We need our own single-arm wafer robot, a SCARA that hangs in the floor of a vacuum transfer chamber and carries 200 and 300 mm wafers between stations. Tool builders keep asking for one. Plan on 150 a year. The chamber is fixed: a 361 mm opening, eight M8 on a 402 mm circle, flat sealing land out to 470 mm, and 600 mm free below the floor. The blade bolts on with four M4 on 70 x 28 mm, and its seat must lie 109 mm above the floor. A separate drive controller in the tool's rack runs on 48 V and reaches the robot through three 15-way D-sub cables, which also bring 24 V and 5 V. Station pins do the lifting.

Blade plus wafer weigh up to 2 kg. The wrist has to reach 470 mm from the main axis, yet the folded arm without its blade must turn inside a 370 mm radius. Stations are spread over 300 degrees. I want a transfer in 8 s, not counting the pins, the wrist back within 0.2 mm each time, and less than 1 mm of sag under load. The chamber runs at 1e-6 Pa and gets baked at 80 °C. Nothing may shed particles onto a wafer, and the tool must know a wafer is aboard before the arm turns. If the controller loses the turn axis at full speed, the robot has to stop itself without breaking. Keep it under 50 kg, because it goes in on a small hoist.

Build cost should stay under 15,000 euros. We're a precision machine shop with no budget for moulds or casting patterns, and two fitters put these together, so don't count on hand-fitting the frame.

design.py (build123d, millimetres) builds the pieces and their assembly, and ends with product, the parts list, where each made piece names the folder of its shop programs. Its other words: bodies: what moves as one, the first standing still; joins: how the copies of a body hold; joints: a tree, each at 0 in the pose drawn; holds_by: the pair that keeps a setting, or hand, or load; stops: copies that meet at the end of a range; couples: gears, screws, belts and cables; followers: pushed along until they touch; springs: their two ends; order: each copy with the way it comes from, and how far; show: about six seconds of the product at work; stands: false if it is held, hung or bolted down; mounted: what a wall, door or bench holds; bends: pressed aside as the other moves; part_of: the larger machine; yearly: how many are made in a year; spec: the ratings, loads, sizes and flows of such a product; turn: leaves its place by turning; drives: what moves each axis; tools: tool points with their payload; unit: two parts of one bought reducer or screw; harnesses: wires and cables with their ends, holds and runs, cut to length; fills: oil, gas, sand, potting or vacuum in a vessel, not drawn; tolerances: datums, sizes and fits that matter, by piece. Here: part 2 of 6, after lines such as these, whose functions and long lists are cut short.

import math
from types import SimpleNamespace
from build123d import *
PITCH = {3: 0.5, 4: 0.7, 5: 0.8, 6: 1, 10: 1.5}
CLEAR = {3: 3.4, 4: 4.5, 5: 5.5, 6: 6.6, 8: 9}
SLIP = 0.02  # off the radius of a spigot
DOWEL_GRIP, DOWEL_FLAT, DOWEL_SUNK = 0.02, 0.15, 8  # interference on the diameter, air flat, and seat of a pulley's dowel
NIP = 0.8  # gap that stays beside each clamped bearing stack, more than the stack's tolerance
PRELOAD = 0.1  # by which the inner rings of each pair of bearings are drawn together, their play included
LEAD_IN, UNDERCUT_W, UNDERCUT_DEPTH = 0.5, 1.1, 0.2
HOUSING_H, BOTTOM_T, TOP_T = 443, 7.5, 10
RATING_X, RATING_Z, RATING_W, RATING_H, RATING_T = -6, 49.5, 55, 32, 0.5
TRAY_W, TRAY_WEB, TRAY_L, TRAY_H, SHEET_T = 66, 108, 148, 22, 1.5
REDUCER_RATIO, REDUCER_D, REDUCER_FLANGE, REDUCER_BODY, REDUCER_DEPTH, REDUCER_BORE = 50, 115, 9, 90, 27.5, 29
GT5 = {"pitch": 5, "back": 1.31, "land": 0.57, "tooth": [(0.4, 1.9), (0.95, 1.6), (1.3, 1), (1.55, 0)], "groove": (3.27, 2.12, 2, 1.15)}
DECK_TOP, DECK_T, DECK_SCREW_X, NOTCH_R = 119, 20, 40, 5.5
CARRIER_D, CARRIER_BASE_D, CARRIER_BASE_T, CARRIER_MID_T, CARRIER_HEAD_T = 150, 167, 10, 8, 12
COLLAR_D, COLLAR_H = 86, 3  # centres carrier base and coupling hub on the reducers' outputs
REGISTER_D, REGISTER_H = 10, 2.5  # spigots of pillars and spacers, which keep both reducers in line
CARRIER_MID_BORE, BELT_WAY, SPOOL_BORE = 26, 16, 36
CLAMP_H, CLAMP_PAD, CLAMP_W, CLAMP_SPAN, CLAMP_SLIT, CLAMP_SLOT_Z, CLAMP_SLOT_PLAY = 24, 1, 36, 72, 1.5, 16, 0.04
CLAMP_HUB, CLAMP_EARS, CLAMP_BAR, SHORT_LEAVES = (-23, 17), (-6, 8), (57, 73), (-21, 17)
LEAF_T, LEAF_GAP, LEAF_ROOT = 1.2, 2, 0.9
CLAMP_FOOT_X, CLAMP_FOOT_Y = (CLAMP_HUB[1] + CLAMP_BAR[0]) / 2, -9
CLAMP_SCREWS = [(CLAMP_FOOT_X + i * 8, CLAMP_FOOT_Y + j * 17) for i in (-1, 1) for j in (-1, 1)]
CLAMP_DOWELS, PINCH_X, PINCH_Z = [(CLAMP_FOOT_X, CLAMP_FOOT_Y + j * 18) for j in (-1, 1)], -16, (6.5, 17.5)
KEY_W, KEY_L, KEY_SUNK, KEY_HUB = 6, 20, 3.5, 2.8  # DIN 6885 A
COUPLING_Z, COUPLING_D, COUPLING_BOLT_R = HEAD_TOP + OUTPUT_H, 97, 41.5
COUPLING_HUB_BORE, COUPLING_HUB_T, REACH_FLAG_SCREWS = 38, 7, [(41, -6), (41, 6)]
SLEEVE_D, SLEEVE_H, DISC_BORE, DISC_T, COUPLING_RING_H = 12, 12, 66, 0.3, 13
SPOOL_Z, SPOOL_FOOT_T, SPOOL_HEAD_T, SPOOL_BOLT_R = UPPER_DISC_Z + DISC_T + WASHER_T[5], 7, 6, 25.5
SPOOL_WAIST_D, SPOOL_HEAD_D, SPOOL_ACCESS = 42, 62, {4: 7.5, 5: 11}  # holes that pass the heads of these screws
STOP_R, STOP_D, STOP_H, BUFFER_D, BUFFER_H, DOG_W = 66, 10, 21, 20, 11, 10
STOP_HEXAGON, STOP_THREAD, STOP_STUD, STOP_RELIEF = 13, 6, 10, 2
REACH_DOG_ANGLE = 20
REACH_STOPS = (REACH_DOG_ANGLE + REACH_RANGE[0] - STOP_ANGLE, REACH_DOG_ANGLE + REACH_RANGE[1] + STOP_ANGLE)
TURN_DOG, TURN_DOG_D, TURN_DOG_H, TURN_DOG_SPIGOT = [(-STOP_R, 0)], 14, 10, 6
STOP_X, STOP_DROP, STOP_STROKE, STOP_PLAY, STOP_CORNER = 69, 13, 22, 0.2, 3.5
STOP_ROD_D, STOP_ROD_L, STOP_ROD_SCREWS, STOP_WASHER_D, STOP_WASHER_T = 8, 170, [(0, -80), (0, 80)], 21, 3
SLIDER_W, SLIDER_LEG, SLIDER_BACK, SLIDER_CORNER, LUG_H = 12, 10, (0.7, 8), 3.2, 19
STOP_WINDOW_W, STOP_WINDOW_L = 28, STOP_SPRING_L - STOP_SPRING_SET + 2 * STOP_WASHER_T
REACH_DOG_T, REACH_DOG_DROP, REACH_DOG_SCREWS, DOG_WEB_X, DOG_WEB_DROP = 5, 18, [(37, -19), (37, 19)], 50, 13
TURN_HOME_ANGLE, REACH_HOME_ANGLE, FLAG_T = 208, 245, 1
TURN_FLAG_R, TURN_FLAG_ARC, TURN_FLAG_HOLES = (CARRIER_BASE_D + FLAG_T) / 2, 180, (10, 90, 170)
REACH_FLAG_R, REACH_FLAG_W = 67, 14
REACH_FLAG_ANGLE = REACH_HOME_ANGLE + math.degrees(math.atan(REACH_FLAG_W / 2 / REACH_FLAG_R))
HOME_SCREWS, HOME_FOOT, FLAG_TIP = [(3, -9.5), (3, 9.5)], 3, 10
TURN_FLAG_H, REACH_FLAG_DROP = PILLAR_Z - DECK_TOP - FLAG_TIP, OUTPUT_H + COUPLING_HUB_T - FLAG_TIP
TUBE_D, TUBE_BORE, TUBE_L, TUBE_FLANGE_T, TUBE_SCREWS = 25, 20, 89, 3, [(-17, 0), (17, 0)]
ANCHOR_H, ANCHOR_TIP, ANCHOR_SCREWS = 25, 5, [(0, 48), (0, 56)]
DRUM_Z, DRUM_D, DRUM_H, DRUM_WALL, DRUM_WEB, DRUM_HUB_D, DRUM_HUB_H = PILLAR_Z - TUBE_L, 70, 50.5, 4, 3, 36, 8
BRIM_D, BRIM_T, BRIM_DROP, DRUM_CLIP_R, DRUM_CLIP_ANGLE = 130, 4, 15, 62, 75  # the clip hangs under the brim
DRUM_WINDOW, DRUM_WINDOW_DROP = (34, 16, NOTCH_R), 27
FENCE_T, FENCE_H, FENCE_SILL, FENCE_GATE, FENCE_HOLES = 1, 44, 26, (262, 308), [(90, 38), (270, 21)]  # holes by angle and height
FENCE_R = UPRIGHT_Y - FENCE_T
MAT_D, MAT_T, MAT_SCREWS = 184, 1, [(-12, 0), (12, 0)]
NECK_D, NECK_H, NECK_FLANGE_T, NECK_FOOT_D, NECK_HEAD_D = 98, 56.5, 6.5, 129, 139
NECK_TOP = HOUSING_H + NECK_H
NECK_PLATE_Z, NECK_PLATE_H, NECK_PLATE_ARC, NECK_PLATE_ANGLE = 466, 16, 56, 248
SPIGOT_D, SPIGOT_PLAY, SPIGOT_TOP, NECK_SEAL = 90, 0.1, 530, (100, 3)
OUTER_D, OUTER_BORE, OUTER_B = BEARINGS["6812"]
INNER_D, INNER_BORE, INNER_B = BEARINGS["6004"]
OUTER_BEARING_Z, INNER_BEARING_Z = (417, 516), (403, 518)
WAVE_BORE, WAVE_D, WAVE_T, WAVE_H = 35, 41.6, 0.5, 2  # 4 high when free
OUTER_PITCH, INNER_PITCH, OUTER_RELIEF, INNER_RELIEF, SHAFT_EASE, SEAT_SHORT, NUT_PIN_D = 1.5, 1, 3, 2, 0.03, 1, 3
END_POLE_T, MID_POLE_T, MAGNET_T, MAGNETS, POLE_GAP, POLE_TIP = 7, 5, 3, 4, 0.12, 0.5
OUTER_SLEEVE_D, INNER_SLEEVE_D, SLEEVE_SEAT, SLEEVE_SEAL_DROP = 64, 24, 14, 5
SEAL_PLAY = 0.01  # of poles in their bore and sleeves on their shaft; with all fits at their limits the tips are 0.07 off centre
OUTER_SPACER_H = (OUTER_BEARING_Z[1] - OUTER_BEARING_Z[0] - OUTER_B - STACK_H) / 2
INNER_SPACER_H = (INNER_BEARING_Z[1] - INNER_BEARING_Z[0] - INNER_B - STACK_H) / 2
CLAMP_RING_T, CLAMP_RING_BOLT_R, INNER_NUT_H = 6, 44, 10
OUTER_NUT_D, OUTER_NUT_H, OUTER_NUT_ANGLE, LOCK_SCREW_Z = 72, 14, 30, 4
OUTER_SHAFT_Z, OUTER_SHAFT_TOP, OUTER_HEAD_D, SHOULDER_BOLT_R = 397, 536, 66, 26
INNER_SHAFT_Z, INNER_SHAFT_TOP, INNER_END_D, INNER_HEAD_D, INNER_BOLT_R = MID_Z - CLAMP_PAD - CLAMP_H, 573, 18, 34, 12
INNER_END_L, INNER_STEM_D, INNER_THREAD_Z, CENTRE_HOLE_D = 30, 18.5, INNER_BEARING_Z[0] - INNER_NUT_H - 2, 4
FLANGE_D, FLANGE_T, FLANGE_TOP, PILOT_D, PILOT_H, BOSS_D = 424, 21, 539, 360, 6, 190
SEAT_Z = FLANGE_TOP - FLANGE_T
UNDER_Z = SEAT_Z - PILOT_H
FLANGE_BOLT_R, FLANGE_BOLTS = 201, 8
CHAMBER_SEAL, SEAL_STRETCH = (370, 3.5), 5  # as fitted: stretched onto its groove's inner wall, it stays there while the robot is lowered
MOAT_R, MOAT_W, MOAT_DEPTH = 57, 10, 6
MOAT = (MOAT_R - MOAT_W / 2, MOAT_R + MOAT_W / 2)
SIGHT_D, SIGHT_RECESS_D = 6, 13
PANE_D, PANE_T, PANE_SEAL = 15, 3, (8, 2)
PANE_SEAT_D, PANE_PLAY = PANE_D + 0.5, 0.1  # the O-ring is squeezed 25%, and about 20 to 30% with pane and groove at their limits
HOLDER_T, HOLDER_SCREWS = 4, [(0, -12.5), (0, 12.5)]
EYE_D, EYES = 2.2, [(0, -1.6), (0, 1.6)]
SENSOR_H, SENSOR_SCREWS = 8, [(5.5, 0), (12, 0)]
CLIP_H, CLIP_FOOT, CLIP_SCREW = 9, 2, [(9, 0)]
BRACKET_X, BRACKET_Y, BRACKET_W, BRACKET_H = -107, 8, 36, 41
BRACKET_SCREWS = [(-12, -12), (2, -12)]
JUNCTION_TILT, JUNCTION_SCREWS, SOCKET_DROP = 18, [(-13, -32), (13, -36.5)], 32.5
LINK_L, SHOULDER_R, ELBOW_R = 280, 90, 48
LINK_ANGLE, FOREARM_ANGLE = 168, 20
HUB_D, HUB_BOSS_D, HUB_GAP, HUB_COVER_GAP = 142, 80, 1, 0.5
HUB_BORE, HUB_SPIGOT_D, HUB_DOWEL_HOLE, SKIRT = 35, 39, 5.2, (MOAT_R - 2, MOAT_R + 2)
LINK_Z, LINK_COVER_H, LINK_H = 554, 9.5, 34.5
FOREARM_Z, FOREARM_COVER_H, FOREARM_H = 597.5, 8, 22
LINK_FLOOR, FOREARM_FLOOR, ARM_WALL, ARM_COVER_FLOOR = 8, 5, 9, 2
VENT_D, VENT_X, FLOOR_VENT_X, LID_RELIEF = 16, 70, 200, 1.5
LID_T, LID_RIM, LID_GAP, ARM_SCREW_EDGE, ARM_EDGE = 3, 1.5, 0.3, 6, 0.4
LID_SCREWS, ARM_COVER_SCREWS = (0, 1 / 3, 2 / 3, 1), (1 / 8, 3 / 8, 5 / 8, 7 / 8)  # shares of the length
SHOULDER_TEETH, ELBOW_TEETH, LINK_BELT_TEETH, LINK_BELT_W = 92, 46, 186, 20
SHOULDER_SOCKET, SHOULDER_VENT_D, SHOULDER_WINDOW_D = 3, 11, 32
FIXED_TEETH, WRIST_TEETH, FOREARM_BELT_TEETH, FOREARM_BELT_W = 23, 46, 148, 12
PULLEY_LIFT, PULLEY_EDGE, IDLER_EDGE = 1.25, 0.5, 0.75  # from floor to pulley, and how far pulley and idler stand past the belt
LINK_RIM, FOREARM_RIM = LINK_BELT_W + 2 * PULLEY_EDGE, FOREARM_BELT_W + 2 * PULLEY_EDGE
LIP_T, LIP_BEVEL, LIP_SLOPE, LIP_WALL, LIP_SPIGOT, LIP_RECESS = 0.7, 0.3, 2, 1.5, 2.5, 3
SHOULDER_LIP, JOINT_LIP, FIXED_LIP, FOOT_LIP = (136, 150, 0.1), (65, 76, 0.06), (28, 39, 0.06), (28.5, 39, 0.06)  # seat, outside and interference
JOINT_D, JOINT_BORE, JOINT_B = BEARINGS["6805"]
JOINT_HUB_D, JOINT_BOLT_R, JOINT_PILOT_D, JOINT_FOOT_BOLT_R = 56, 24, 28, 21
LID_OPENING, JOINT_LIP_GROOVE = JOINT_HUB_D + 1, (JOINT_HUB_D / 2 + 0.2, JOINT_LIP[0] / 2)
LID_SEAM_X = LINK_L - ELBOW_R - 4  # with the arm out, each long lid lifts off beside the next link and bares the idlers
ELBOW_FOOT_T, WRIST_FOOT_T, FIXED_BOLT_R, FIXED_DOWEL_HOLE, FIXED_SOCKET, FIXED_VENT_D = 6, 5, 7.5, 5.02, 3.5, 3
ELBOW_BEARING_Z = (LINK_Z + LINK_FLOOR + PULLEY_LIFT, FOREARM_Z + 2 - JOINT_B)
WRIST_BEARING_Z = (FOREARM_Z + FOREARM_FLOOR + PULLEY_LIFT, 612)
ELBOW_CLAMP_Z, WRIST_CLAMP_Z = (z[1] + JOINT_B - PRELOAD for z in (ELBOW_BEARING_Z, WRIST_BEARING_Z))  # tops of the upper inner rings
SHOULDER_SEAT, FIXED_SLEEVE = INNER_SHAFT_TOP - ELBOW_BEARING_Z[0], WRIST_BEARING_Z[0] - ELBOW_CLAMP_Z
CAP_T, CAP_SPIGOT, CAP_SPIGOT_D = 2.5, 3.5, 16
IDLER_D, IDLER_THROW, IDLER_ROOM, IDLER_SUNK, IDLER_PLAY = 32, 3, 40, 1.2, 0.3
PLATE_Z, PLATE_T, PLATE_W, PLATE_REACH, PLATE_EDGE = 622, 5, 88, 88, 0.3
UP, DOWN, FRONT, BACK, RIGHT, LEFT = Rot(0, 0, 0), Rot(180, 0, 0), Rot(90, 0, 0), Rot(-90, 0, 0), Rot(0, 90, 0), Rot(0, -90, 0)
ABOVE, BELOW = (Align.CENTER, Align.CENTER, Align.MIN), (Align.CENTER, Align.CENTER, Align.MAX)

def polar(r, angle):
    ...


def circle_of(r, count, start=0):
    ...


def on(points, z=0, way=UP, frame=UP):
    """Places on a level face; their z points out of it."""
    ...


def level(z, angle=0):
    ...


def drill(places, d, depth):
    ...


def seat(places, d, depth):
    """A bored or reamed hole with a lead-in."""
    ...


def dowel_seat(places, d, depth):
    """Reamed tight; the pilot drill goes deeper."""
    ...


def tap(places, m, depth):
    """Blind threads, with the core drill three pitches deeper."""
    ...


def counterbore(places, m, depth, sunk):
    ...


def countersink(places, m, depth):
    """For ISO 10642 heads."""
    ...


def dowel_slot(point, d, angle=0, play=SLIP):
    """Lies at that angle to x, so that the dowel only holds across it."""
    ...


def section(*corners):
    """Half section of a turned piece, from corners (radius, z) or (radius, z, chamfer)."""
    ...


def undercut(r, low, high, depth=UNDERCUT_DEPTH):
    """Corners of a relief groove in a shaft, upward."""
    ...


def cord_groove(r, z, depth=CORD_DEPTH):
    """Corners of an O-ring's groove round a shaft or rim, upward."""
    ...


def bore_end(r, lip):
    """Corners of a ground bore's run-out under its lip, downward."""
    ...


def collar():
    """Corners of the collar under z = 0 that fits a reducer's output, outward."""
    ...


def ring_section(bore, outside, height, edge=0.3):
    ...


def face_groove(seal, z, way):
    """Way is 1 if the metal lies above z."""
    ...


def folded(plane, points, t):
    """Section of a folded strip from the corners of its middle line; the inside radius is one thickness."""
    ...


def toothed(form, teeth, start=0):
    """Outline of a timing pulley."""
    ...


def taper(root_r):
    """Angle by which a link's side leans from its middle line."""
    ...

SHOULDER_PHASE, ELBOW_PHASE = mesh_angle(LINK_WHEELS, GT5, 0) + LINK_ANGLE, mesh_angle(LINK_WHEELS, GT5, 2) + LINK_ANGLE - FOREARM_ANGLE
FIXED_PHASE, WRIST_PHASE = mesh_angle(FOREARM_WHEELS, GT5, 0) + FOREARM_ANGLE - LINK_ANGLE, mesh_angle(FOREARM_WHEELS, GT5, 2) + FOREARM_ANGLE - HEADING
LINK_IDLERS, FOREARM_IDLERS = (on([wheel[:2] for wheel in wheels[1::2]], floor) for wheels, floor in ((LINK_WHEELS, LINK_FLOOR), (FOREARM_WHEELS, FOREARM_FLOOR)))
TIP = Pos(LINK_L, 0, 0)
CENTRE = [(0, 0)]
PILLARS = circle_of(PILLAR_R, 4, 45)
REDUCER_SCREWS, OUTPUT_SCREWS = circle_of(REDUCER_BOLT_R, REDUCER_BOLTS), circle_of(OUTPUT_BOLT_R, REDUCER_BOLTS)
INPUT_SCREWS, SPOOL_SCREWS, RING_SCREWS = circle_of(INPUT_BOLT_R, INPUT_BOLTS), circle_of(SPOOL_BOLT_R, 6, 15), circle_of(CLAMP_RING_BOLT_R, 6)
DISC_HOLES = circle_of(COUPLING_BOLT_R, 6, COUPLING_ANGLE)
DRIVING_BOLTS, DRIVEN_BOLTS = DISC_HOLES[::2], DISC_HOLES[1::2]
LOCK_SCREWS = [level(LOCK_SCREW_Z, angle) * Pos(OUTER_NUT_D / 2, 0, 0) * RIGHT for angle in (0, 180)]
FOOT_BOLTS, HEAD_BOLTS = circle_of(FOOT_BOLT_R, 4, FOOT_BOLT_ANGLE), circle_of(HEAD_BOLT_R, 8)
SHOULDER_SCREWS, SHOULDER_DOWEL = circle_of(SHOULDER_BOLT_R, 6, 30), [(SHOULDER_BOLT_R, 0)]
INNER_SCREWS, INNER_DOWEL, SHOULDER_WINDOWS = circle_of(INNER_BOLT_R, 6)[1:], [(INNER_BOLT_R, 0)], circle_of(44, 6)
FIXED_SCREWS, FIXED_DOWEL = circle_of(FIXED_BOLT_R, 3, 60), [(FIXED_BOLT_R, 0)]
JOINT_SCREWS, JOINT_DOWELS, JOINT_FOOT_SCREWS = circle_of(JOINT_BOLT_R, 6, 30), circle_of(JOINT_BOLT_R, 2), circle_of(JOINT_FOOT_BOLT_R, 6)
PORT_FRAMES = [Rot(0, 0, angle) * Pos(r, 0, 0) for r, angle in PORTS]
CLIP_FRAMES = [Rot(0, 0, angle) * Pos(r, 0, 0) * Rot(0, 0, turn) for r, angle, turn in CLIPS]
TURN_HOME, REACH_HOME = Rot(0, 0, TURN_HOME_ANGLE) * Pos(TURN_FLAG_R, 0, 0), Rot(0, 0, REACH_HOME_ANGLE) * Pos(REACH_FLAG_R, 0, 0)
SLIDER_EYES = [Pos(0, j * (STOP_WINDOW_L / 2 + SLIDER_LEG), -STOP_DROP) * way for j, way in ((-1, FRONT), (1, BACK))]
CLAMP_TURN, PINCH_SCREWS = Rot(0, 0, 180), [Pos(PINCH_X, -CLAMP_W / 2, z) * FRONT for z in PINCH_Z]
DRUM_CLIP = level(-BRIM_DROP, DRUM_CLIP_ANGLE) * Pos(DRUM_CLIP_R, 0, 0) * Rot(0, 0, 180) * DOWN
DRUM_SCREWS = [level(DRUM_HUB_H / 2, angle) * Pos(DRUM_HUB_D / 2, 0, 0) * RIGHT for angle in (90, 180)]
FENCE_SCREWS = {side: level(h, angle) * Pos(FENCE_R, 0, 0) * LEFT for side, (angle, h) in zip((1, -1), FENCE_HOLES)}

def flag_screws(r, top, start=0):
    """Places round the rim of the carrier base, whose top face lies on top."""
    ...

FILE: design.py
def make_carrier_head():
    t = CARRIER_HEAD_T
    with BuildPart() as head:
        revolve(ring_section(REDUCER_BODY, CARRIER_D, t, 0.5))
        drill(on(PILLARS, t), CLEAR[5], t)
        seat(on(PILLARS, 0, DOWN), REGISTER_D, REGISTER_H + 0.5)
        drill(on(REDUCER_SCREWS, t), 4, t)  # M4
        drill(on([polar(STOP_R, angle) for angle in REACH_STOPS], t), STOP_THREAD, t)  # M6
        drill(on(HOME_SCREWS, t, frame=REACH_HOME), 3, t)  # M3
    return head.part


def clamp_outline():
    hub, ear = CLAMP_W / 2, CLAMP_SPAN / 2
    half = [(CLAMP_BAR[1], hub), (sum(CLAMP_BAR) / 2, ear), (CLAMP_EARS[0], ear), (CLAMP_EARS[0], hub), (CLAMP_HUB[0], hub)]
    with BuildSketch(mode=Mode.PRIVATE) as outline:
        Polygon(*half, *[(x, -y) for x, y in half[::-1]], align=None)
        fillet(outline.vertices().sort_by_distance((0, 0, 0))[:2], NOTCH_R)
    return outline.sketch


def clamp_gaps():
    """Corners of the two cuts that free the leaves: round the middle frame, and round the foot."""
    hub, long, frame = CLAMP_W / 2, CLAMP_SPAN / 2 - LEAF_T, CLAMP_SPAN / 2 - LEAF_T - LEAF_GAP
    ear, nose, bar, (low, high) = CLAMP_EARS[1], CLAMP_HUB[1], CLAMP_BAR[0], SHORT_LEAVES
    near, far = nose + LEAF_GAP + LEAF_T, bar - LEAF_GAP - LEAF_T
    return ([(ear, hub), (nose, hub), (nose, -hub), (ear, -hub), (ear, -long), (bar, -long), (bar, high), (bar - LEAF_GAP, high), (bar - LEAF_GAP, -frame),
             (nose + LEAF_GAP, -frame), (nose + LEAF_GAP, frame), (bar, frame), (bar, long), (ear, long)],
            [(near, low), (near + LEAF_GAP, low), (near + LEAF_GAP, high - LEAF_GAP), (far - LEAF_GAP, high - LEAF_GAP), (far - LEAF_GAP, low),
             (far, low), (far, high), (near, high)])


def clamp_pad():
    low, high = LEAF_T + LEAF_GAP - CLAMP_SPAN / 2, SHORT_LEAVES[1] - LEAF_GAP
    with BuildSketch(mode=Mode.PRIVATE) as pad:
        with Locations((CLAMP_FOOT_X, (low + high) / 2)):
            RectangleRounded(CLAMP_BAR[0] - CLAMP_HUB[1] - 2 * LEAF_T - 4 * LEAF_GAP, high - low, LEAF_ROOT)
    return pad.sketch


def make_shaft_clamp():
    """A slit and keyed hub for the inner shaft, tied to its dowelled foot by two pairs of leaves at right angles. They carry torque as push and pull,
    45 MPa at the turn stop, but yield sideways at 50 and 110 N/mm, so that the seal's bearings alone centre the shaft."""
    with BuildPart() as clamp:
        with BuildSketch():
            add(clamp_outline())
            Rectangle(INNER_END_D / 2 + KEY_HUB, KEY_W, align=(Align.MIN, Align.CENTER), mode=Mode.SUBTRACT)
            Rectangle(-CLAMP_HUB[0], CLAMP_SLIT, align=(Align.MAX, Align.CENTER), mode=Mode.SUBTRACT)
        extrude(amount=CLAMP_H)
        with BuildSketch() as gaps:
            for corners in clamp_gaps():
                Polygon(*corners, align=None)
            fillet(gaps.vertices(), LEAF_ROOT)
        extrude(amount=CLAMP_H, mode=Mode.SUBTRACT)
        extrude(level(CLAMP_H) * clamp_pad(), CLAMP_PAD)
        seat(on(CENTRE, CLAMP_H), INNER_END_D, CLAMP_H)
        drill(on(CLAMP_SCREWS, 0, DOWN), CLEAR[5], CLAMP_H + CLAMP_PAD)
        drill(on(CLAMP_DOWELS[:1], 0, DOWN), 5 + SLIP, CLAMP_H + CLAMP_PAD)
        extrude(level(CLAMP_SLOT_Z) * dowel_slot(CLAMP_DOWELS[1], 5, 90, CLAMP_SLOT_PLAY), CLAMP_H, mode=Mode.SUBTRACT)
        drill(PINCH_SCREWS, 5, CLAMP_W)  # M5
        drill(PINCH_SCREWS, CLEAR[5], CLAMP_W / 2)
    return clamp.part


def make_coupling_hub():
    """Is centred on the reach reducer's output, and carries the coupling's sleeves, the stop dog and the home flag."""
    t, bore, rim = COUPLING_HUB_T, COUPLING_HUB_BORE / 2, COUPLING_D / 2
    with BuildPart() as hub:
        revolve(section((bore, 0, 0.5), *collar()[:2], (rim, -COLLAR_H, 0.5), (rim, t, 0.5), (bore, t, 0.5)))
        drill(on(OUTPUT_SCREWS, t), CLEAR[4], t)
        drill(on(DRIVING_BOLTS, t), 5, t + COLLAR_H)  # M5
        drill(on(REACH_DOG_SCREWS, t, frame=level(0, REACH_DOG_ANGLE)), 5, t + COLLAR_H)  # M5
        drill(on(REACH_FLAG_SCREWS, t, frame=level(0, REACH_FLAG_ANGLE)), 3, t + COLLAR_H)  # M3
    return hub.part


def make_coupling_sleeve():
    with BuildPart() as sleeve:
        revolve(section((0, 0), (SLEEVE_D / 2, 0, 0.3), (SLEEVE_D / 2, SLEEVE_H, 0.3), (0, SLEEVE_H)))
        drill(on(CENTRE, SLEEVE_H), CLEAR[5], SLEEVE_H)
    return sleeve.part


def make_coupling_disc():
    """Bolted in turn to the pieces above and below it: stiff in torsion, but it yields in height and tilt."""
    with BuildPart() as disc:
        with BuildSketch():
            Circle(COUPLING_D / 2)
            Circle(DISC_BORE / 2, mode=Mode.SUBTRACT)
        extrude(amount=DISC_T)
        drill(on(DISC_HOLES, DISC_T), CLEAR[5], DISC_T)
    return disc.part


def make_coupling_ring():
    """Rocks between the two discs, so that the outer shaft can run off the reducer's axis, at about 120 N/mm."""
    with BuildPart() as ring:
        revolve(ring_section(DISC_BORE - 2, COUPLING_D, COUPLING_RING_H))
        drill(on(DRIVEN_BOLTS, COUPLING_RING_H), 5, COUPLING_RING_H)  # M5
        drill(on(DRIVING_BOLTS, COUPLING_RING_H), SPOOL_ACCESS[5], COUPLING_RING_H)
    return ring.part


def make_drive_spool():
    """Joins the upper coupling disc to the outer shaft; its spigot carries the wave washer under the inner seal stack."""
    h, top = OUTER_SHAFT_Z - SPOOL_Z, INNER_BEARING_Z[0] - WAVE_H - SPOOL_Z
    bore, foot, waist, head, spigot = SPOOL_BORE / 2, COUPLING_D / 2, SPOOL_WAIST_D / 2, SPOOL_HEAD_D / 2, INNER_BORE / 2 - SLIP
    with BuildPart() as spool:
        revolve(section((bore, 0, 0.3), (foot, 0, 0.5), (foot, SPOOL_FOOT_T, 0.5), (waist, SPOOL_FOOT_T, 0.5), (waist, h - SPOOL_HEAD_T, 0.5),
                        (head, h - SPOOL_HEAD_T, 0.5), (head, h, 0.5), (spigot, h), (spigot, top, LEAD_IN), (bore, top, 0.2)))
        drill(on(DRIVING_BOLTS, SPOOL_FOOT_T), 5, SPOOL_FOOT_T)  # M5
        drill(on(DRIVEN_BOLTS, SPOOL_FOOT_T), SPOOL_ACCESS[5], SPOOL_FOOT_T)
        drill(on(SPOOL_SCREWS, SPOOL_FOOT_T), SPOOL_ACCESS[4], SPOOL_FOOT_T)
        drill(on(SPOOL_SCREWS, h), CLEAR[4], SPOOL_HEAD_T)
    return spool.part


def make_stop_post():
    with BuildPart() as post:
        revolve(section((0, -STOP_STUD), (STOP_THREAD / 2, -STOP_STUD, 0.7), *undercut(STOP_THREAD / 2, -STOP_RELIEF, 0, 0.7)[:-1],
                        (STOP_D / 2, 0), (STOP_D / 2, STOP_H, 1), (0, STOP_H)))
        with BuildSketch():
            RegularPolygon(STOP_HEXAGON / 2, 6, major_radius=False)
        extrude(amount=STOP_H - BUFFER_H)
    return post.part


def make_turn_stop_dog():
    """Hangs from z = 0; its spigot takes the blow in a bored seat of the carrier base."""
    r, spigot = TURN_DOG_D / 2, REGISTER_D / 2 - SLIP
    with BuildPart() as dog:
        revolve(section((0, -TURN_DOG_H), (r, -TURN_DOG_H, 0.5), (r, 0, 0.3), (spigot, 0), (spigot, TURN_DOG_SPIGOT, 0.3), (0, TURN_DOG_SPIGOT)))
        tap(on(CENTRE, TURN_DOG_SPIGOT), 5, 8)
    return dog.part


def make_stop_slider():
    """A yoke over the spring, with z = 0 on the deck. Its legs run on the rod, and the dog meets its lug from either side."""
    inner, outer, (under, back) = STOP_WINDOW_L / 2, STOP_WINDOW_L / 2 + SLIDER_LEG, SLIDER_BACK
    half = [(inner, under), (inner, -DECK_T), (outer, -DECK_T), (outer, back), (DOG_W / 2, back), (DOG_W / 2, LUG_H)]
    with BuildPart() as slider:
        with BuildSketch(Plane.YZ) as outline:
            Polygon(*half, *[(-y, z) for y, z in half[::-1]], align=None)
            fillet([outline.vertices().sort_by_distance((j * y, z, 0))[0] for y, z in ((inner, under), (DOG_W / 2, back)) for j in (-1, 1)], SLIDER_CORNER)
        extrude(amount=SLIDER_W / 2, both=True)
        drill(SLIDER_EYES, STOP_ROD_D + STOP_PLAY, SLIDER_LEG)
    return slider.part


def make_stop_washer():
    with BuildPart() as washer:
        Cylinder(STOP_WASHER_D / 2, STOP_WASHER_T, align=ABOVE)
        Hole((STOP_ROD_D + STOP_PLAY) / 2)
    return washer.part


def make_reach_stop_dog():
    """A wide foot on the coupling hub, z = 0, a web past the hub's rim, and a finger that meets the buffers."""
    half = [(STOP_R + 6, DOG_W / 2), (STOP_R - 9, DOG_W / 2), (42, 26), (27, 26)]
    with BuildPart() as dog:
        with BuildSketch(Plane.XY.offset(-DOG_WEB_DROP)) as outline:
            Polygon(*half, *[(x, -y) for x, y in half[::-1]], align=None)
            fillet(outline.vertices().group_by(Axis.X)[-2], NOTCH_R)
            Circle(DISC_BORE / 2, mode=Mode.SUBTRACT)
        extrude(amount=DOG_WEB_DROP + REACH_DOG_T)
        Box(2 * DOG_WEB_X, COUPLING_D, DOG_WEB_DROP, align=BELOW, mode=Mode.SUBTRACT)
        with Locations((STOP_R, 0, 0)):
            Box(12, DOG_W, REACH_DOG_DROP, align=BELOW)
        drill(on(REACH_DOG_SCREWS, REACH_DOG_T), CLEAR[5], REACH_DOG_T)
    return dog.part


def flag_folds():
    return Plane.XZ, [(REACH_FLAG_SCREWS[0][0], FLAG_T / 2), (REACH_FLAG_R, FLAG_T / 2), (REACH_FLAG_R, -REACH_FLAG_DROP)], FLAG_T


def make_reach_flag():
    """A foot on z = 0, and a blade that hangs through the home sensor's slot."""
    with BuildPart() as vane:
        extrude(folded(*flag_folds()), REACH_FLAG_W / 2, both=True)
        with BuildSketch():
            with Locations((REACH_FLAG_SCREWS[0][0], 0)):
                RectangleRounded(11, 22, 2)
        extrude(amount=FLAG_T)
        drill(on(REACH_FLAG_SCREWS, FLAG_T), CLEAR[3], FLAG_T)
    return vane.part


def make_turn_flag():
    """A half ring on the rim of the carrier base; its lower edge, z = 0, runs in the home sensor's slot."""
    r = CARRIER_BASE_D / 2
    with BuildPart() as vane:
        revolve(section((r, 0), (r + FLAG_T, 0), (r + FLAG_T, TURN_FLAG_H), (r, TURN_FLAG_H)), revolution_arc=TURN_FLAG_ARC)
        drill(flag_screws(r + FLAG_T, TURN_FLAG_H), CLEAR[3], 2 * FLAG_T)
    return vane.part


def make_cable_tube():
    """Keeps the reach motor's wires off the turn reducer's spinning bore; their plugs pass through it when the turn belt is changed."""
    with BuildPart() as tube:
        revolve(section((TUBE_BORE / 2, -TUBE_L, 1), (TUBE_D / 2 - SLIP, -TUBE_L, LEAD_IN), (TUBE_D / 2 - SLIP, 0), (22, 0, 0.3), (22, TUBE_FLANGE_T, 0.3),
                        (TUBE_BORE / 2, TUBE_FLANGE_T, 1.5)))
        drill(on(TUBE_SCREWS, TUBE_FLANGE_T), CLEAR[3], TUBE_FLANGE_T)
    return tube.part


def drum_window():
    with BuildSketch(Plane.YZ, mode=Mode.PRIVATE) as window:
        with Locations((0, -DRUM_WINDOW_DROP)):
            RectangleRounded(*DRUM_WINDOW)
    return window.sketch


def make_cable_drum():
    """Hangs on the cable tube's lower end, z = 0, and sets the coil's least radius; the harness goes in by the window under its brim."""
    bore, hub, rim, inside = TUBE_D / 2, DRUM_HUB_D / 2, DRUM_D / 2, DRUM_D / 2 - DRUM_WALL
    with BuildPart() as drum:
        revolve(section((bore, -DRUM_WEB, 1.5), (inside, -DRUM_WEB), (inside, -DRUM_H, 0.5), (rim, -DRUM_H, 1), (rim, -BRIM_DROP),
                        (BRIM_D / 2, -BRIM_DROP, 1), (BRIM_D / 2, BRIM_T - BRIM_DROP, 0.5), (rim, BRIM_T - BRIM_DROP), (rim, 0, 0.5), (hub, 0),
                        (hub, DRUM_HUB_H, 0.5), (bore, DRUM_HUB_H, LEAD_IN)))
        extrude(drum_window(), rim, mode=Mode.SUBTRACT)
        drill(on(CLIP_SCREW, frame=DRUM_CLIP), 3, BRIM_T)  # M3
        drill(DRUM_SCREWS, 4, hub / 2)  # M4
    return drum.part


def make_cable_fence():
    """A hoop between the uprights, round the mat; the harness comes in over the sill of its gate."""
    r, outside = FENCE_R, FENCE_R + FENCE_T
    with BuildPart() as fence:
        revolve(section((r, 0), (outside, 0), (outside, FENCE_H), (r, FENCE_H)))
        revolve(Rot(0, 0, FENCE_GATE[0]) * section((r, FENCE_SILL), (outside, FENCE_SILL), (outside, FENCE_H), (r, FENCE_H)),
                revolution_arc=FENCE_GATE[1] - FENCE_GATE[0], mode=Mode.SUBTRACT)
        drill([screw * level(FENCE_T) for screw in FENCE_SCREWS.values()], CLEAR[3], 3 * FENCE_T)
    return fence.part


def make_cable_mat():
    """The coil slides on it."""
    with BuildPart() as mat:
        Cylinder(MAT_D / 2, MAT_T, align=ABOVE)
        drill(on(MAT_SCREWS, MAT_T), CLEAR[3], MAT_T)
    return mat.part


def anchor_folds():
    low, high = SHEET_T / 2, ANCHOR_H - SHEET_T / 2
    return Plane.YZ, [(62, low), (38, low), (38, high), (ANCHOR_TIP, high)], SHEET_T


def make_cable_anchor():
    """Carries the harness over the cable tube; both turn with the carrier."""
    with BuildPart() as anchor:
        extrude(folded(*anchor_folds()), 6, both=True)
        with BuildSketch(Plane.XY.offset(ANCHOR_H)):
            with Locations((0, ANCHOR_TIP + 4)):
                SlotOverall(6, 2.5)
        extrude(amount=-SHEET_T, mode=Mode.SUBTRACT)
        drill(on(ANCHOR_SCREWS, SHEET_T), CLEAR[3], SHEET_T)
    return anchor.part


# ======== Neck and coaxial magnetic fluid seal

def make_neck():
    """The seal's housing; z = 0 seats on the top plate."""
    r, under = NECK_D / 2, NECK_H - NECK_FLANGE_T
    low, lip, top = OUTER_BEARING_Z[0] + NIP - HOUSING_H, OUTER_BEARING_Z[1] + OUTER_B - HOUSING_H, SPIGOT_TOP - HOUSING_H
    with BuildPart() as neck:
        revolve(section((OUTER_BORE / 2, low, 1), (r - SLIP, low, 1), (r - SLIP, 0), (NECK_FOOT_D / 2, 0, 0.3), (NECK_FOOT_D / 2, NECK_FLANGE_T, 0.5),
                        (r, NECK_FLANGE_T), (r, under), (NECK_HEAD_D / 2, under, 0.5), (NECK_HEAD_D / 2, NECK_H, 0.5), (SPIGOT_D / 2 - SPIGOT_PLAY, NECK_H),
                        (SPIGOT_D / 2 - SPIGOT_PLAY, top, 1), (36.5, top, 0.3), (36.5, lip), *bore_end(OUTER_BORE / 2, lip)))
        revolve(face_groove(NECK_SEAL, NECK_H, -1), mode=Mode.SUBTRACT)
        drill(on(FOOT_BOLTS, NECK_FLANGE_T) + on(HEAD_BOLTS, NECK_H), CLEAR[6], NECK_FLANGE_T)
        tap(on(RING_SCREWS, low, DOWN), 4, 8)
    return neck.part


def make_neck_plate():
    r = NECK_D / 2
    with BuildPart() as plate:
        revolve(section((r, 0), (r + RATING_T, 0), (r + RATING_T, NECK_PLATE_H), (r, NECK_PLATE_H)), revolution_arc=NECK_PLATE_ARC)
    return plate.part


def make_clamp_ring():
    with BuildPart() as ring:
        revolve(ring_section(73.5, NECK_D - 1, CLAMP_RING_T))
        drill(on(RING_SCREWS, CLAMP_RING_T), CLEAR[4], CLAMP_RING_T)
    return ring.part


def journal(d, low, high, width, pitch, relief):
    """Corners of a seal shaft from its thread to its head: a relief, the seats of the bearings on low and high and of the sleeve's ends,
    an eased land between them, and the groove of the sleeve's O-ring."""
    r, head = d / 2, high + width
    return (*undercut(r, low + SEAT_SHORT - relief, low + SEAT_SHORT, 0.7 * pitch)[:-1], (r, low + SEAT_SHORT, 0.3),
            *undercut(r, low + width + SLEEVE_SEAT, high - SLEEVE_SEAT, SHAFT_EASE), *cord_groove(r, high - SLEEVE_SEAL_DROP),
            *undercut(r, head - UNDERCUT_W, head)[:-1])


def make_outer_shaft():  # M60 x 1.5 at its lower end
    h = OUTER_SHAFT_TOP - OUTER_SHAFT_Z
    low, high = (z - OUTER_SHAFT_Z for z in OUTER_BEARING_Z)
    lip = INNER_BEARING_Z[1] + INNER_B - OUTER_SHAFT_Z
    with BuildPart() as shaft:
        revolve(section((INNER_BORE / 2, 0, 1), (OUTER_D / 2, 0, 1), *journal(OUTER_D, low, high, OUTER_B, OUTER_PITCH, OUTER_RELIEF),
                        (OUTER_HEAD_D / 2, high + OUTER_B, 0.3), (OUTER_HEAD_D / 2, h, 0.5), (18, h, 0.3), (18, lip), *bore_end(INNER_BORE / 2, lip)))
        tap(on(SPOOL_SCREWS, 0, DOWN, level(0, -LINK_ANGLE)), 4, 8)
        tap(on(SHOULDER_SCREWS, h), 5, 10.5)
        dowel_seat(on(SHOULDER_DOWEL, h), 5, 7)
    return shaft.part


def make_outer_nut():  # M60 x 1.5, clamps both inner rings and the sleeve between them
    h, rim = OUTER_NUT_H, OUTER_NUT_D / 2
    with BuildPart() as nut:
        revolve(section((OUTER_D / 2, 0), (rim, 0, 0.5), (rim, h - 1, 0.3), (32.75, h - 1), (32.75, h), (OUTER_D / 2, h)))
        drill(on(circle_of(33, 4, 45), 0, DOWN), NUT_PIN_D, 4)  # for a face spanner
        drill(LOCK_SCREWS, 4, rim / 2)  # M4
    return nut.part


def make_inner_shaft():  # M20 x 1 under its lower bearing
    h = INNER_SHAFT_TOP - INNER_SHAFT_Z
    low, high = (z - INNER_SHAFT_Z for z in INNER_BEARING_Z)
    thread, head = INNER_THREAD_Z - INNER_SHAFT_Z, high + INNER_B
    centre, cone = CENTRE_HOLE_D / 2, CENTRE_HOLE_D / 2 * math.tan(math.radians(60))  # it is ground between centres
    with BuildPart() as shaft:
        revolve(section((0, cone), (centre, 0), (INNER_END_D / 2, 0, 1), *undercut(INNER_END_D / 2, INNER_END_L - UNDERCUT_W, INNER_END_L)[:-1],
                        (INNER_STEM_D / 2, INNER_END_L), (INNER_STEM_D / 2, thread), (INNER_D / 2, thread, 0.6),
                        *journal(INNER_D, low, high, INNER_B, INNER_PITCH, INNER_RELIEF),
                        (13, head), (13, head + 2), (INNER_HEAD_D / 2, head + 2, 0.3), (INNER_HEAD_D / 2, h, 0.5), (centre, h), (0, h - cone)))
        with BuildSketch(Plane.YZ.offset(KEY_SUNK - INNER_END_D / 2)):
            with Locations((0, CLAMP_H / 2)):
                SlotOverall(KEY_L, KEY_W, rotation=90)
        extrude(amount=-KEY_W, mode=Mode.SUBTRACT)
        tap(on(INNER_SCREWS, h), 5, 11.5)
        dowel_seat(on(INNER_DOWEL, h), 5, DOWEL_SUNK)
    return shaft.part


def pole_rim(bore, t):
    """Corners of a pole's rim, upward. Each pole has its own O-ring, so that no magnet or joint between them has to be gas-tight."""
    rim = (bore - SEAL_PLAY) / 2
    return (rim, 0, 0.3), *cord_groove(rim, t / 2), (rim, t, 0.3)


def end_pole(sleeve, bore):
    """One tip, beside the magnet on z = 0. A ring of magnetic fluid, not drawn, stands between each tip and the shaft's sleeve."""
    tip = sleeve / 2 + POLE_GAP
    with BuildPart() as pole:
        revolve(section((tip, 0), *pole_rim(bore, END_POLE_T), (tip + 3, END_POLE_T), (tip + 3, POLE_TIP + 3), (tip, POLE_TIP)))
    return pole.part


def middle_pole(sleeve, bore):
    """A tip at each face, with a groove between them."""
    tip = sleeve / 2 + POLE_GAP
    with BuildPart() as pole:
        revolve(section((tip, 0), *pole_rim(bore, MID_POLE_T), (tip, MID_POLE_T), (tip, MID_POLE_T - POLE_TIP),
                        (tip + 1.5, MID_POLE_T / 2 + 0.75), (tip + 1.5, MID_POLE_T / 2 - 0.75), (tip, POLE_TIP)))
    return pole.part


def seal_spacer(bore, height):
    with BuildPart() as spacer:
        revolve(ring_section(bore - 6, bore - 0.1, height))
    return spacer.part


def seal_sleeve(shaft, outside, bearing_z, width):
    """The fluid's running face, wide enough for the charged poles to pass 2 clear of the shaft's thread. It lies between the inner rings and
    takes the nut's force. Its length is ground to suit the outer stack and the bearings' play, for a preload of 300 N on the outer shaft
    and 100 N on the inner; at the bake these rise to about 700 and 350 N, under a tenth of the static ratings."""
    bore, r, length = (shaft + SEAL_PLAY) / 2, outside / 2, bearing_z[1] - bearing_z[0] - width - PRELOAD
    with BuildPart() as sleeve:
        revolve(section((bore, 0, 0.2), (r - 0.4, 0), (r, 1.5), (r, length, 0.2), (bore + 0.5, length), (bore, length - 1.5)))
    return sleeve.part


def make_outer_sleeve():
    return seal_sleeve(OUTER_D, OUTER_SLEEVE_D, OUTER_BEARING_Z, OUTER_B)


def make_inner_sleeve():
    return seal_sleeve(INNER_D, INNER_SLEEVE_D, INNER_BEARING_Z, INNER_B)


def make_outer_end_pole():
    return end_pole(OUTER_SLEEVE_D, OUTER_BORE)


def make_outer_middle_pole():
    return middle_pole(OUTER_SLEEVE_D, OUTER_BORE)


def make_outer_spacer():
    return seal_spacer(OUTER_BORE, OUTER_SPACER_H)


def make_inner_end_pole():
    return end_pole(INNER_SLEEVE_D, INNER_BORE)


def make_inner_middle_pole():
    return middle_pole(INNER_SLEEVE_D, INNER_BORE)

def make_inner_spacer():
    return seal_spacer(INNER_BORE, INNER_SPACER_H)


# ======== Chamber flange and its fittings

def make_chamber_flange():
    """z = 0 seats on the neck."""
    under, face, top = UNDER_Z - NECK_TOP, SEAT_Z - NECK_TOP, FLANGE_TOP - NECK_TOP
    with BuildPart() as flange:
        revolve(section((SPIGOT_D / 2, 0, 1), (BOSS_D / 2, 0, 0.5), (BOSS_D / 2, under), (PILOT_D / 2, under, 1), (PILOT_D / 2, face),
                        (FLANGE_D / 2, face, 0.5), (FLANGE_D / 2, top, 0.5), (MOAT[1], top), (MOAT[1], top - MOAT_DEPTH),
                        (MOAT[0], top - MOAT_DEPTH), (MOAT[0], top), (SPIGOT_D / 2, top, 0.5)))
        revolve(face_groove(CHAMBER_SEAL, face, 1), mode=Mode.SUBTRACT)
        counterbore(on(circle_of(FLANGE_BOLT_R, FLANGE_BOLTS, 180 / FLANGE_BOLTS), top), 8, FLANGE_T, 9)
        drill(on(circle_of(FLANGE_BOLT_R, 3, 90), top), 10, FLANGE_T)  # M10, for jacking screws and eye bolts
        tap(on(HEAD_BOLTS, 0, DOWN), 6, 12)
        drill([port * level(top) for port in PORT_FRAMES], SIGHT_RECESS_D, 1)
        drill([port * level(top) for port in PORT_FRAMES], SIGHT_D, top - under)
        drill([port * level(under) * DOWN for port in PORT_FRAMES], PANE_SEAT_D, PANE_T + PANE_PLAY)
        with Locations(*PORT_FRAMES):
            add(Solid.revolve(face_groove(PANE_SEAL, under + PANE_T, 1), 360, Axis.Z), mode=Mode.SUBTRACT)
        tap([hole for port in PORT_FRAMES for hole in on(HOLDER_SCREWS, under, DOWN, port)]
            + [hole for clip in CLIP_FRAMES for hole in on(CLIP_SCREW, under, DOWN, clip)]
            + on(BRACKET_SCREWS, under, DOWN, Pos(BRACKET_X, BRACKET_Y, 0)), 3, 8)
    return flange.part


def make_sensor_holder():
    """Holds a window on its O-ring, and the sensor under it."""
    with BuildPart() as holder:
        with BuildSketch():
            with Locations((3, 0)):
                RectangleRounded(26, 35, 2)
        extrude(amount=HOLDER_T)
        drill(on(EYES, HOLDER_T), EYE_D, HOLDER_T)
        countersink(on(HOLDER_SCREWS, HOLDER_T), 3, HOLDER_T)
        drill(on(SENSOR_SCREWS, HOLDER_T), 3, HOLDER_T)  # M3
    return holder.part


def bracket_folds():
    return Plane.YZ, [(-18, -SHEET_T / 2), (SHEET_T / 2, -SHEET_T / 2), (SHEET_T / 2, -BRACKET_H)], SHEET_T


def make_plug_bracket():
    """Hangs from z = 0, with its front face on y = 0."""
    with BuildPart() as bracket:
        extrude(folded(*bracket_folds()), BRACKET_W / 2, both=True)
        with Locations((BRACKET_W / 2, 0, 0)):
            Box(14, 40, 14, align=BELOW, mode=Mode.SUBTRACT)  # clears the flange's boss
        with BuildSketch(Plane.XZ):
            with Locations((0, -SOCKET_DROP)):
                RectangleRounded(18, 9, 1)
        extrude(amount=-SHEET_T, mode=Mode.SUBTRACT)
        drill(on(BRACKET_SCREWS) + on(JUNCTION_SCREWS, frame=FRONT), CLEAR[3], SHEET_T)
    return bracket.part


# ======== Arm

def arm_outline(root_r, inset=0):
    """A link seen from above: round about both joints, with straight sides."""
    side = 90 - taper(root_r)
    (xa, ya), (xb, yb) = polar(root_r - inset, side), polar(ELBOW_R - inset, side)
    with BuildSketch(mode=Mode.PRIVATE) as outline:
        with BuildLine():
            ThreePointArc((xa, ya), (inset - root_r, 0), (xa, -ya))
            Line((xa, -ya), (LINK_L + xb, -yb))
            ThreePointArc((LINK_L + xb, -yb), (LINK_L + ELBOW_R - inset, 0), (LINK_L + xb, yb))
            Line((LINK_L + xb, yb), (xa, ya))
        make_face()
    return outline.sketch


def wall_screws(root_r, shares):
    points = []
    for share in shares:
        x, y = polar(root_r + share * (ELBOW_R - root_r) - ARM_SCREW_EDGE, 90 - taper(root_r))
        points += [(share * LINK_L + x, -y), (share * LINK_L + x, y)]
    return points


def idler_pivots(idlers):
    return [(idler.position.X - IDLER_THROW, idler.position.Y) for idler in idlers]


def belt_room(root_r, idlers):
    """Inside a link's walls, with room for the idlers to swing."""
    with BuildSketch(mode=Mode.PRIVATE) as room:
        add(arm_outline(root_r, ARM_WALL))
        with Locations(*idler_pivots(idlers)):
            Circle(IDLER_ROOM / 2)
    return room.sketch


def arm_body(root_r, height, floor, idlers):
    """An open box, with a ledge for the lid and a seat for the next joint's post."""
    with BuildPart() as body:
        extrude(arm_outline(root_r), height)
        chamfer(body.edges().filter_by(Plane.XY), ARM_EDGE)
        extrude(level(floor) * belt_room(root_r, idlers), height, mode=Mode.SUBTRACT)
        extrude(level(height - LID_T) * arm_outline(root_r, LID_RIM), LID_T, mode=Mode.SUBTRACT)
        drill(on(idler_pivots(idlers), floor), 4, floor)  # M4
        drill(on([(FLOOR_VENT_X, 0)], floor), VENT_D, floor)
        seat(on(CENTRE, 0, DOWN, TIP), JOINT_PILOT_D, floor)
        drill(on(JOINT_FOOT_SCREWS, floor, frame=TIP), 4, floor)  # M4
        tap(on(wall_screws(root_r, LID_SCREWS), height - LID_T), 3, 6)
        tap(on(wall_screws(root_r, ARM_COVER_SCREWS), 0, DOWN), 3, 9)
    return body.part


def arm_cover(root_r, height, opening):
    """A shallow tray that hangs from z = 0."""
    with BuildPart() as tray:
        extrude(level(-height) * arm_outline(root_r), height)
        chamfer(tray.edges().filter_by(Plane.XY), ARM_EDGE)
        extrude(level(ARM_COVER_FLOOR - height) * arm_outline(root_r, ARM_WALL), height, mode=Mode.SUBTRACT)
        drill(on(CENTRE), opening, height)
        drill(on([(VENT_X, 0)]), VENT_D, height)  # vent, away from the one in the link's floor, so that what falls through stays in the tray
        countersink(on(wall_screws(root_r, ARM_COVER_SCREWS), -height, DOWN), 3, height)
    return tray.part


def arm_lid(root_r, side, relief=None):
    """Side is -1 from the seam to the root, and 1 round the next joint; a relief in the underside gives belt and idlers room."""
    with BuildPart() as lid:
        extrude(arm_outline(root_r, LID_RIM + LID_GAP), LID_T)
        if relief:
            extrude(relief, LID_RELIEF, mode=Mode.SUBTRACT)
        drill(on(CENTRE, LID_T, frame=TIP), LID_OPENING, LID_T)
        countersink(on(wall_screws(root_r, LID_SCREWS), LID_T), 3, LID_T)
        split(bisect_by=Plane.YZ.offset(LID_SEAM_X + side * LID_GAP / 2), keep=Keep.TOP if side > 0 else Keep.BOTTOM)
    return lid.part


def make_lower_link():
    with BuildPart() as link:
        add(arm_body(SHOULDER_R, LINK_H, LINK_FLOOR, LINK_IDLERS))
        seat(on(CENTRE, 0, DOWN), HUB_SPIGOT_D, LINK_FLOOR)
        drill(on(SHOULDER_SCREWS, LINK_FLOOR), CLEAR[5], LINK_FLOOR)
        extrude(dowel_slot(*SHOULDER_DOWEL, 5), LINK_FLOOR, mode=Mode.SUBTRACT)
    return link.part


def make_link_cover():
    return arm_cover(SHOULDER_R, LINK_COVER_H, HUB_BOSS_D + 2)


def make_link_lid():
    return arm_lid(SHOULDER_R, -1)


def make_elbow_lid():
    return arm_lid(SHOULDER_R, 1)


def make_forearm():
    with BuildPart() as link:
        add(arm_body(ELBOW_R, FOREARM_H, FOREARM_FLOOR, FOREARM_IDLERS))
        seat(on(CENTRE, 0, DOWN), JOINT_BORE, FOREARM_FLOOR)  # centres on the upper elbow bearing
        countersink(on(JOINT_SCREWS, FOREARM_FLOOR), 4, FOREARM_FLOOR)
        extrude(dowel_slot(JOINT_DOWELS[0], 3), FOREARM_FLOOR, mode=Mode.SUBTRACT)
    return link.part


def make_forearm_cover():
    return arm_cover(ELBOW_R, FOREARM_COVER_H, LID_OPENING)


def make_forearm_lid():
    return arm_lid(ELBOW_R, -1, belt_room(ELBOW_R, FOREARM_IDLERS))


def make_wrist_lid():
    return arm_lid(ELBOW_R, 1, belt_room(ELBOW_R, FOREARM_IDLERS))


def make_shoulder_hub():
    """Dust guard, whose skirt runs in the flange's moat as a labyrinth; z = 0 seats on the outer shaft."""
    top = LINK_Z - OUTER_SHAFT_TOP
    low, high = FLANGE_TOP + HUB_GAP - OUTER_SHAFT_TOP, top - LINK_COVER_H - HUB_COVER_GAP
    skirt, boss, socket, spigot = low - MOAT_DEPTH + 1, HUB_BOSS_D / 2, OUTER_HEAD_D / 2 + SLIP, HUB_SPIGOT_D / 2 - SLIP
    with BuildPart() as hub:
        revolve(section((HUB_BORE / 2, 0), (socket, 0), (socket, -4, 0.5), (boss, -4, 0.3), (boss, low), (SKIRT[0], low), (SKIRT[0], skirt), (SKIRT[1], skirt),
                        (SKIRT[1], low), (HUB_D / 2, low, 0.3), (HUB_D / 2, high, 0.3), (boss, high), (boss, top, 0.5), (spigot, top),
                        (spigot, top + 3, 0.5), (HUB_BORE / 2, top + 3, 0.3)))
        drill(on(SHOULDER_SCREWS, top), CLEAR[5], top)
        drill(on(SHOULDER_DOWEL, top), HUB_DOWEL_HOLE, top)
    return hub.part


def make_shoulder_pulley():
    """Five screws at 5 kN each hold 60 N m on the inner shaft by friction alone; the dowel sets the angle, and bears 30 N m more at 127 MPa in shear"""
    h, web = LINK_RIM, SHOULDER_SEAT - SHOULDER_SOCKET
    with BuildPart() as pulley:
        extrude(toothed(GT5, SHOULDER_TEETH, SHOULDER_PHASE), h)
        seat(on(CENTRE, 0, DOWN), SHOULDER_LIP[0], web)
        seat(on(CENTRE, h), SHOULDER_LIP[0], LIP_RECESS)
        seat(on(CENTRE, web, DOWN), INNER_HEAD_D + 2 * SLIP, SHOULDER_SOCKET)
        drill(on(CENTRE, h), SHOULDER_VENT_D, h)
        counterbore(on(INNER_SCREWS, h), 5, h, 5)
        extrude(dowel_slot(*INNER_DOWEL, 5), h, mode=Mode.SUBTRACT)
        drill(on(SHOULDER_WINDOWS, h), SHOULDER_WINDOW_D, h)
    return pulley.part


def joint_pulley(teeth, start, rim, top, upper, dowels):
    """A pulley whose hub holds two bearings and carries the next link."""
    bore, hub, (inner, outer) = JOINT_BORE / 2, JOINT_HUB_D / 2, JOINT_LIP_GROOVE
    with BuildPart() as pulley:
        extrude(toothed(GT5, teeth, start), rim)
        revolve(section((0, 0), (hub, 0), (hub, top, 0.3), (0, top)))
        revolve(section((0, 0), (bore + 0.5, 0), (bore, 0.5), (bore, JOINT_B), (bore - 1.5, JOINT_B), (bore - 1.5, upper), (bore, upper),
                        (bore, top - 0.5), (bore + 0.5, top), (0, top)), mode=Mode.SUBTRACT)
        for z in (0, rim - LIP_RECESS):
            revolve(section((inner, z), (outer, z), (outer, z + LIP_RECESS), (inner, z + LIP_RECESS)), mode=Mode.SUBTRACT)
        tap(on(JOINT_SCREWS, top), 4, 9)
        dowel_seat(on(dowels, top), 3, 5.5)
    return pulley.part


def make_elbow_pulley():
    low, high = ELBOW_BEARING_Z
    return joint_pulley(ELBOW_TEETH, ELBOW_PHASE, LINK_RIM, FOREARM_Z - low, high - low, JOINT_DOWELS[:1])


def make_wrist_pulley():
    low, high = WRIST_BEARING_Z
    return joint_pulley(WRIST_TEETH, WRIST_PHASE, FOREARM_RIM, PLATE_Z - low, high - low, JOINT_DOWELS)


def lip(outside):
    """Corners of a flange's rim, from the belt's side, z = 0, to its back."""
    return (outside / 2 - LIP_SLOPE, 0), (outside / 2, LIP_BEVEL), (outside / 2, LIP_T)


def belt_flange(seat_d, outside, grip):
    """Lies on the pulley's side, z = 0."""
    spigot, bore = (seat_d + grip) / 2, seat_d / 2 - LIP_WALL
    with BuildPart() as flange:
        revolve(section((bore, -LIP_SPIGOT, 0.2), (spigot, -LIP_SPIGOT, 0.3), (spigot, 0), *lip(outside), (bore, LIP_T, 0.2)))
    return flange.part


def make_shoulder_belt_flange():
    return belt_flange(*SHOULDER_LIP)


def make_joint_belt_flange():
    return belt_flange(*JOINT_LIP)


def make_upper_belt_flange():  # on the fixed pulley
    return belt_flange(*FIXED_LIP)


def make_lower_belt_flange():
    """Its collar is pressed onto the fixed pulley's sleeve"""
    sleeve, outside, grip = FOOT_LIP
    bore, rim, top = (sleeve - grip) / 2, sleeve / 2 + LIP_WALL, LIP_T + LIP_SPIGOT
    with BuildPart() as flange:
        revolve(section((bore, 0, 0.3), *lip(outside), (rim, LIP_T), (rim, top, 0.2), (bore, top, 0.2)))
    return flange.part


def joint_post(foot_t, floor, top):
    """z = 0 seats under the link's floor."""
    pilot, shoulder = JOINT_PILOT_D / 2 - SLIP / 2, floor + PULLEY_LIFT
    with BuildPart() as post:
        revolve(section((0, -foot_t), (JOINT_HUB_D / 2, -foot_t, 0.5), (JOINT_HUB_D / 2, 0, 0.3), (pilot, 0), (pilot, shoulder, 0.3),
                        *undercut(JOINT_D / 2, shoulder, shoulder + UNDERCUT_W)[1:], (JOINT_D / 2, top, 0.5), (0, top)))
        countersink(on(JOINT_FOOT_SCREWS, -foot_t, DOWN), 4, foot_t)
    return post.part


def make_elbow_post():
    top = ELBOW_CLAMP_Z + FIXED_SOCKET - NIP - LINK_Z
    with BuildPart() as post:
        add(joint_post(ELBOW_FOOT_T, LINK_FLOOR, top))
        tap(on(FIXED_SCREWS, top), 4, 8)
        dowel_seat(on(FIXED_DOWEL, top), 5, DOWEL_SUNK)
    return post.part


def joint_spacer(low, high):
    """Lies between the inner rings; it is ground to suit the play of its pair of bearings, and sets their preload."""
    with BuildPart() as spacer:
        Cylinder(28.7 / 2, high - low - JOINT_B - PRELOAD, align=ABOVE)
        Hole((JOINT_D + 0.1) / 2)
    return spacer.part


def make_elbow_spacer():
    return joint_spacer(*ELBOW_BEARING_Z)


def make_wrist_spacer():
    return joint_spacer(*WRIST_BEARING_Z)


def make_wrist_shaft():
    """Carries both inner rings, and centres the cap in its end"""
    top = WRIST_CLAMP_Z - NIP - FOREARM_Z
    with BuildPart() as shaft:
        add(joint_post(WRIST_FOOT_T, FOREARM_FLOOR, top))
        seat(on(CENTRE, top), CAP_SPIGOT_D, CAP_SPIGOT)
        drill(on(CENTRE, top - CAP_SPIGOT), 5, 10)  # M5
        drill(on(CENTRE, top), 5 - PITCH[5], top + WRIST_FOOT_T)  # through, as a vent
    return shaft.part
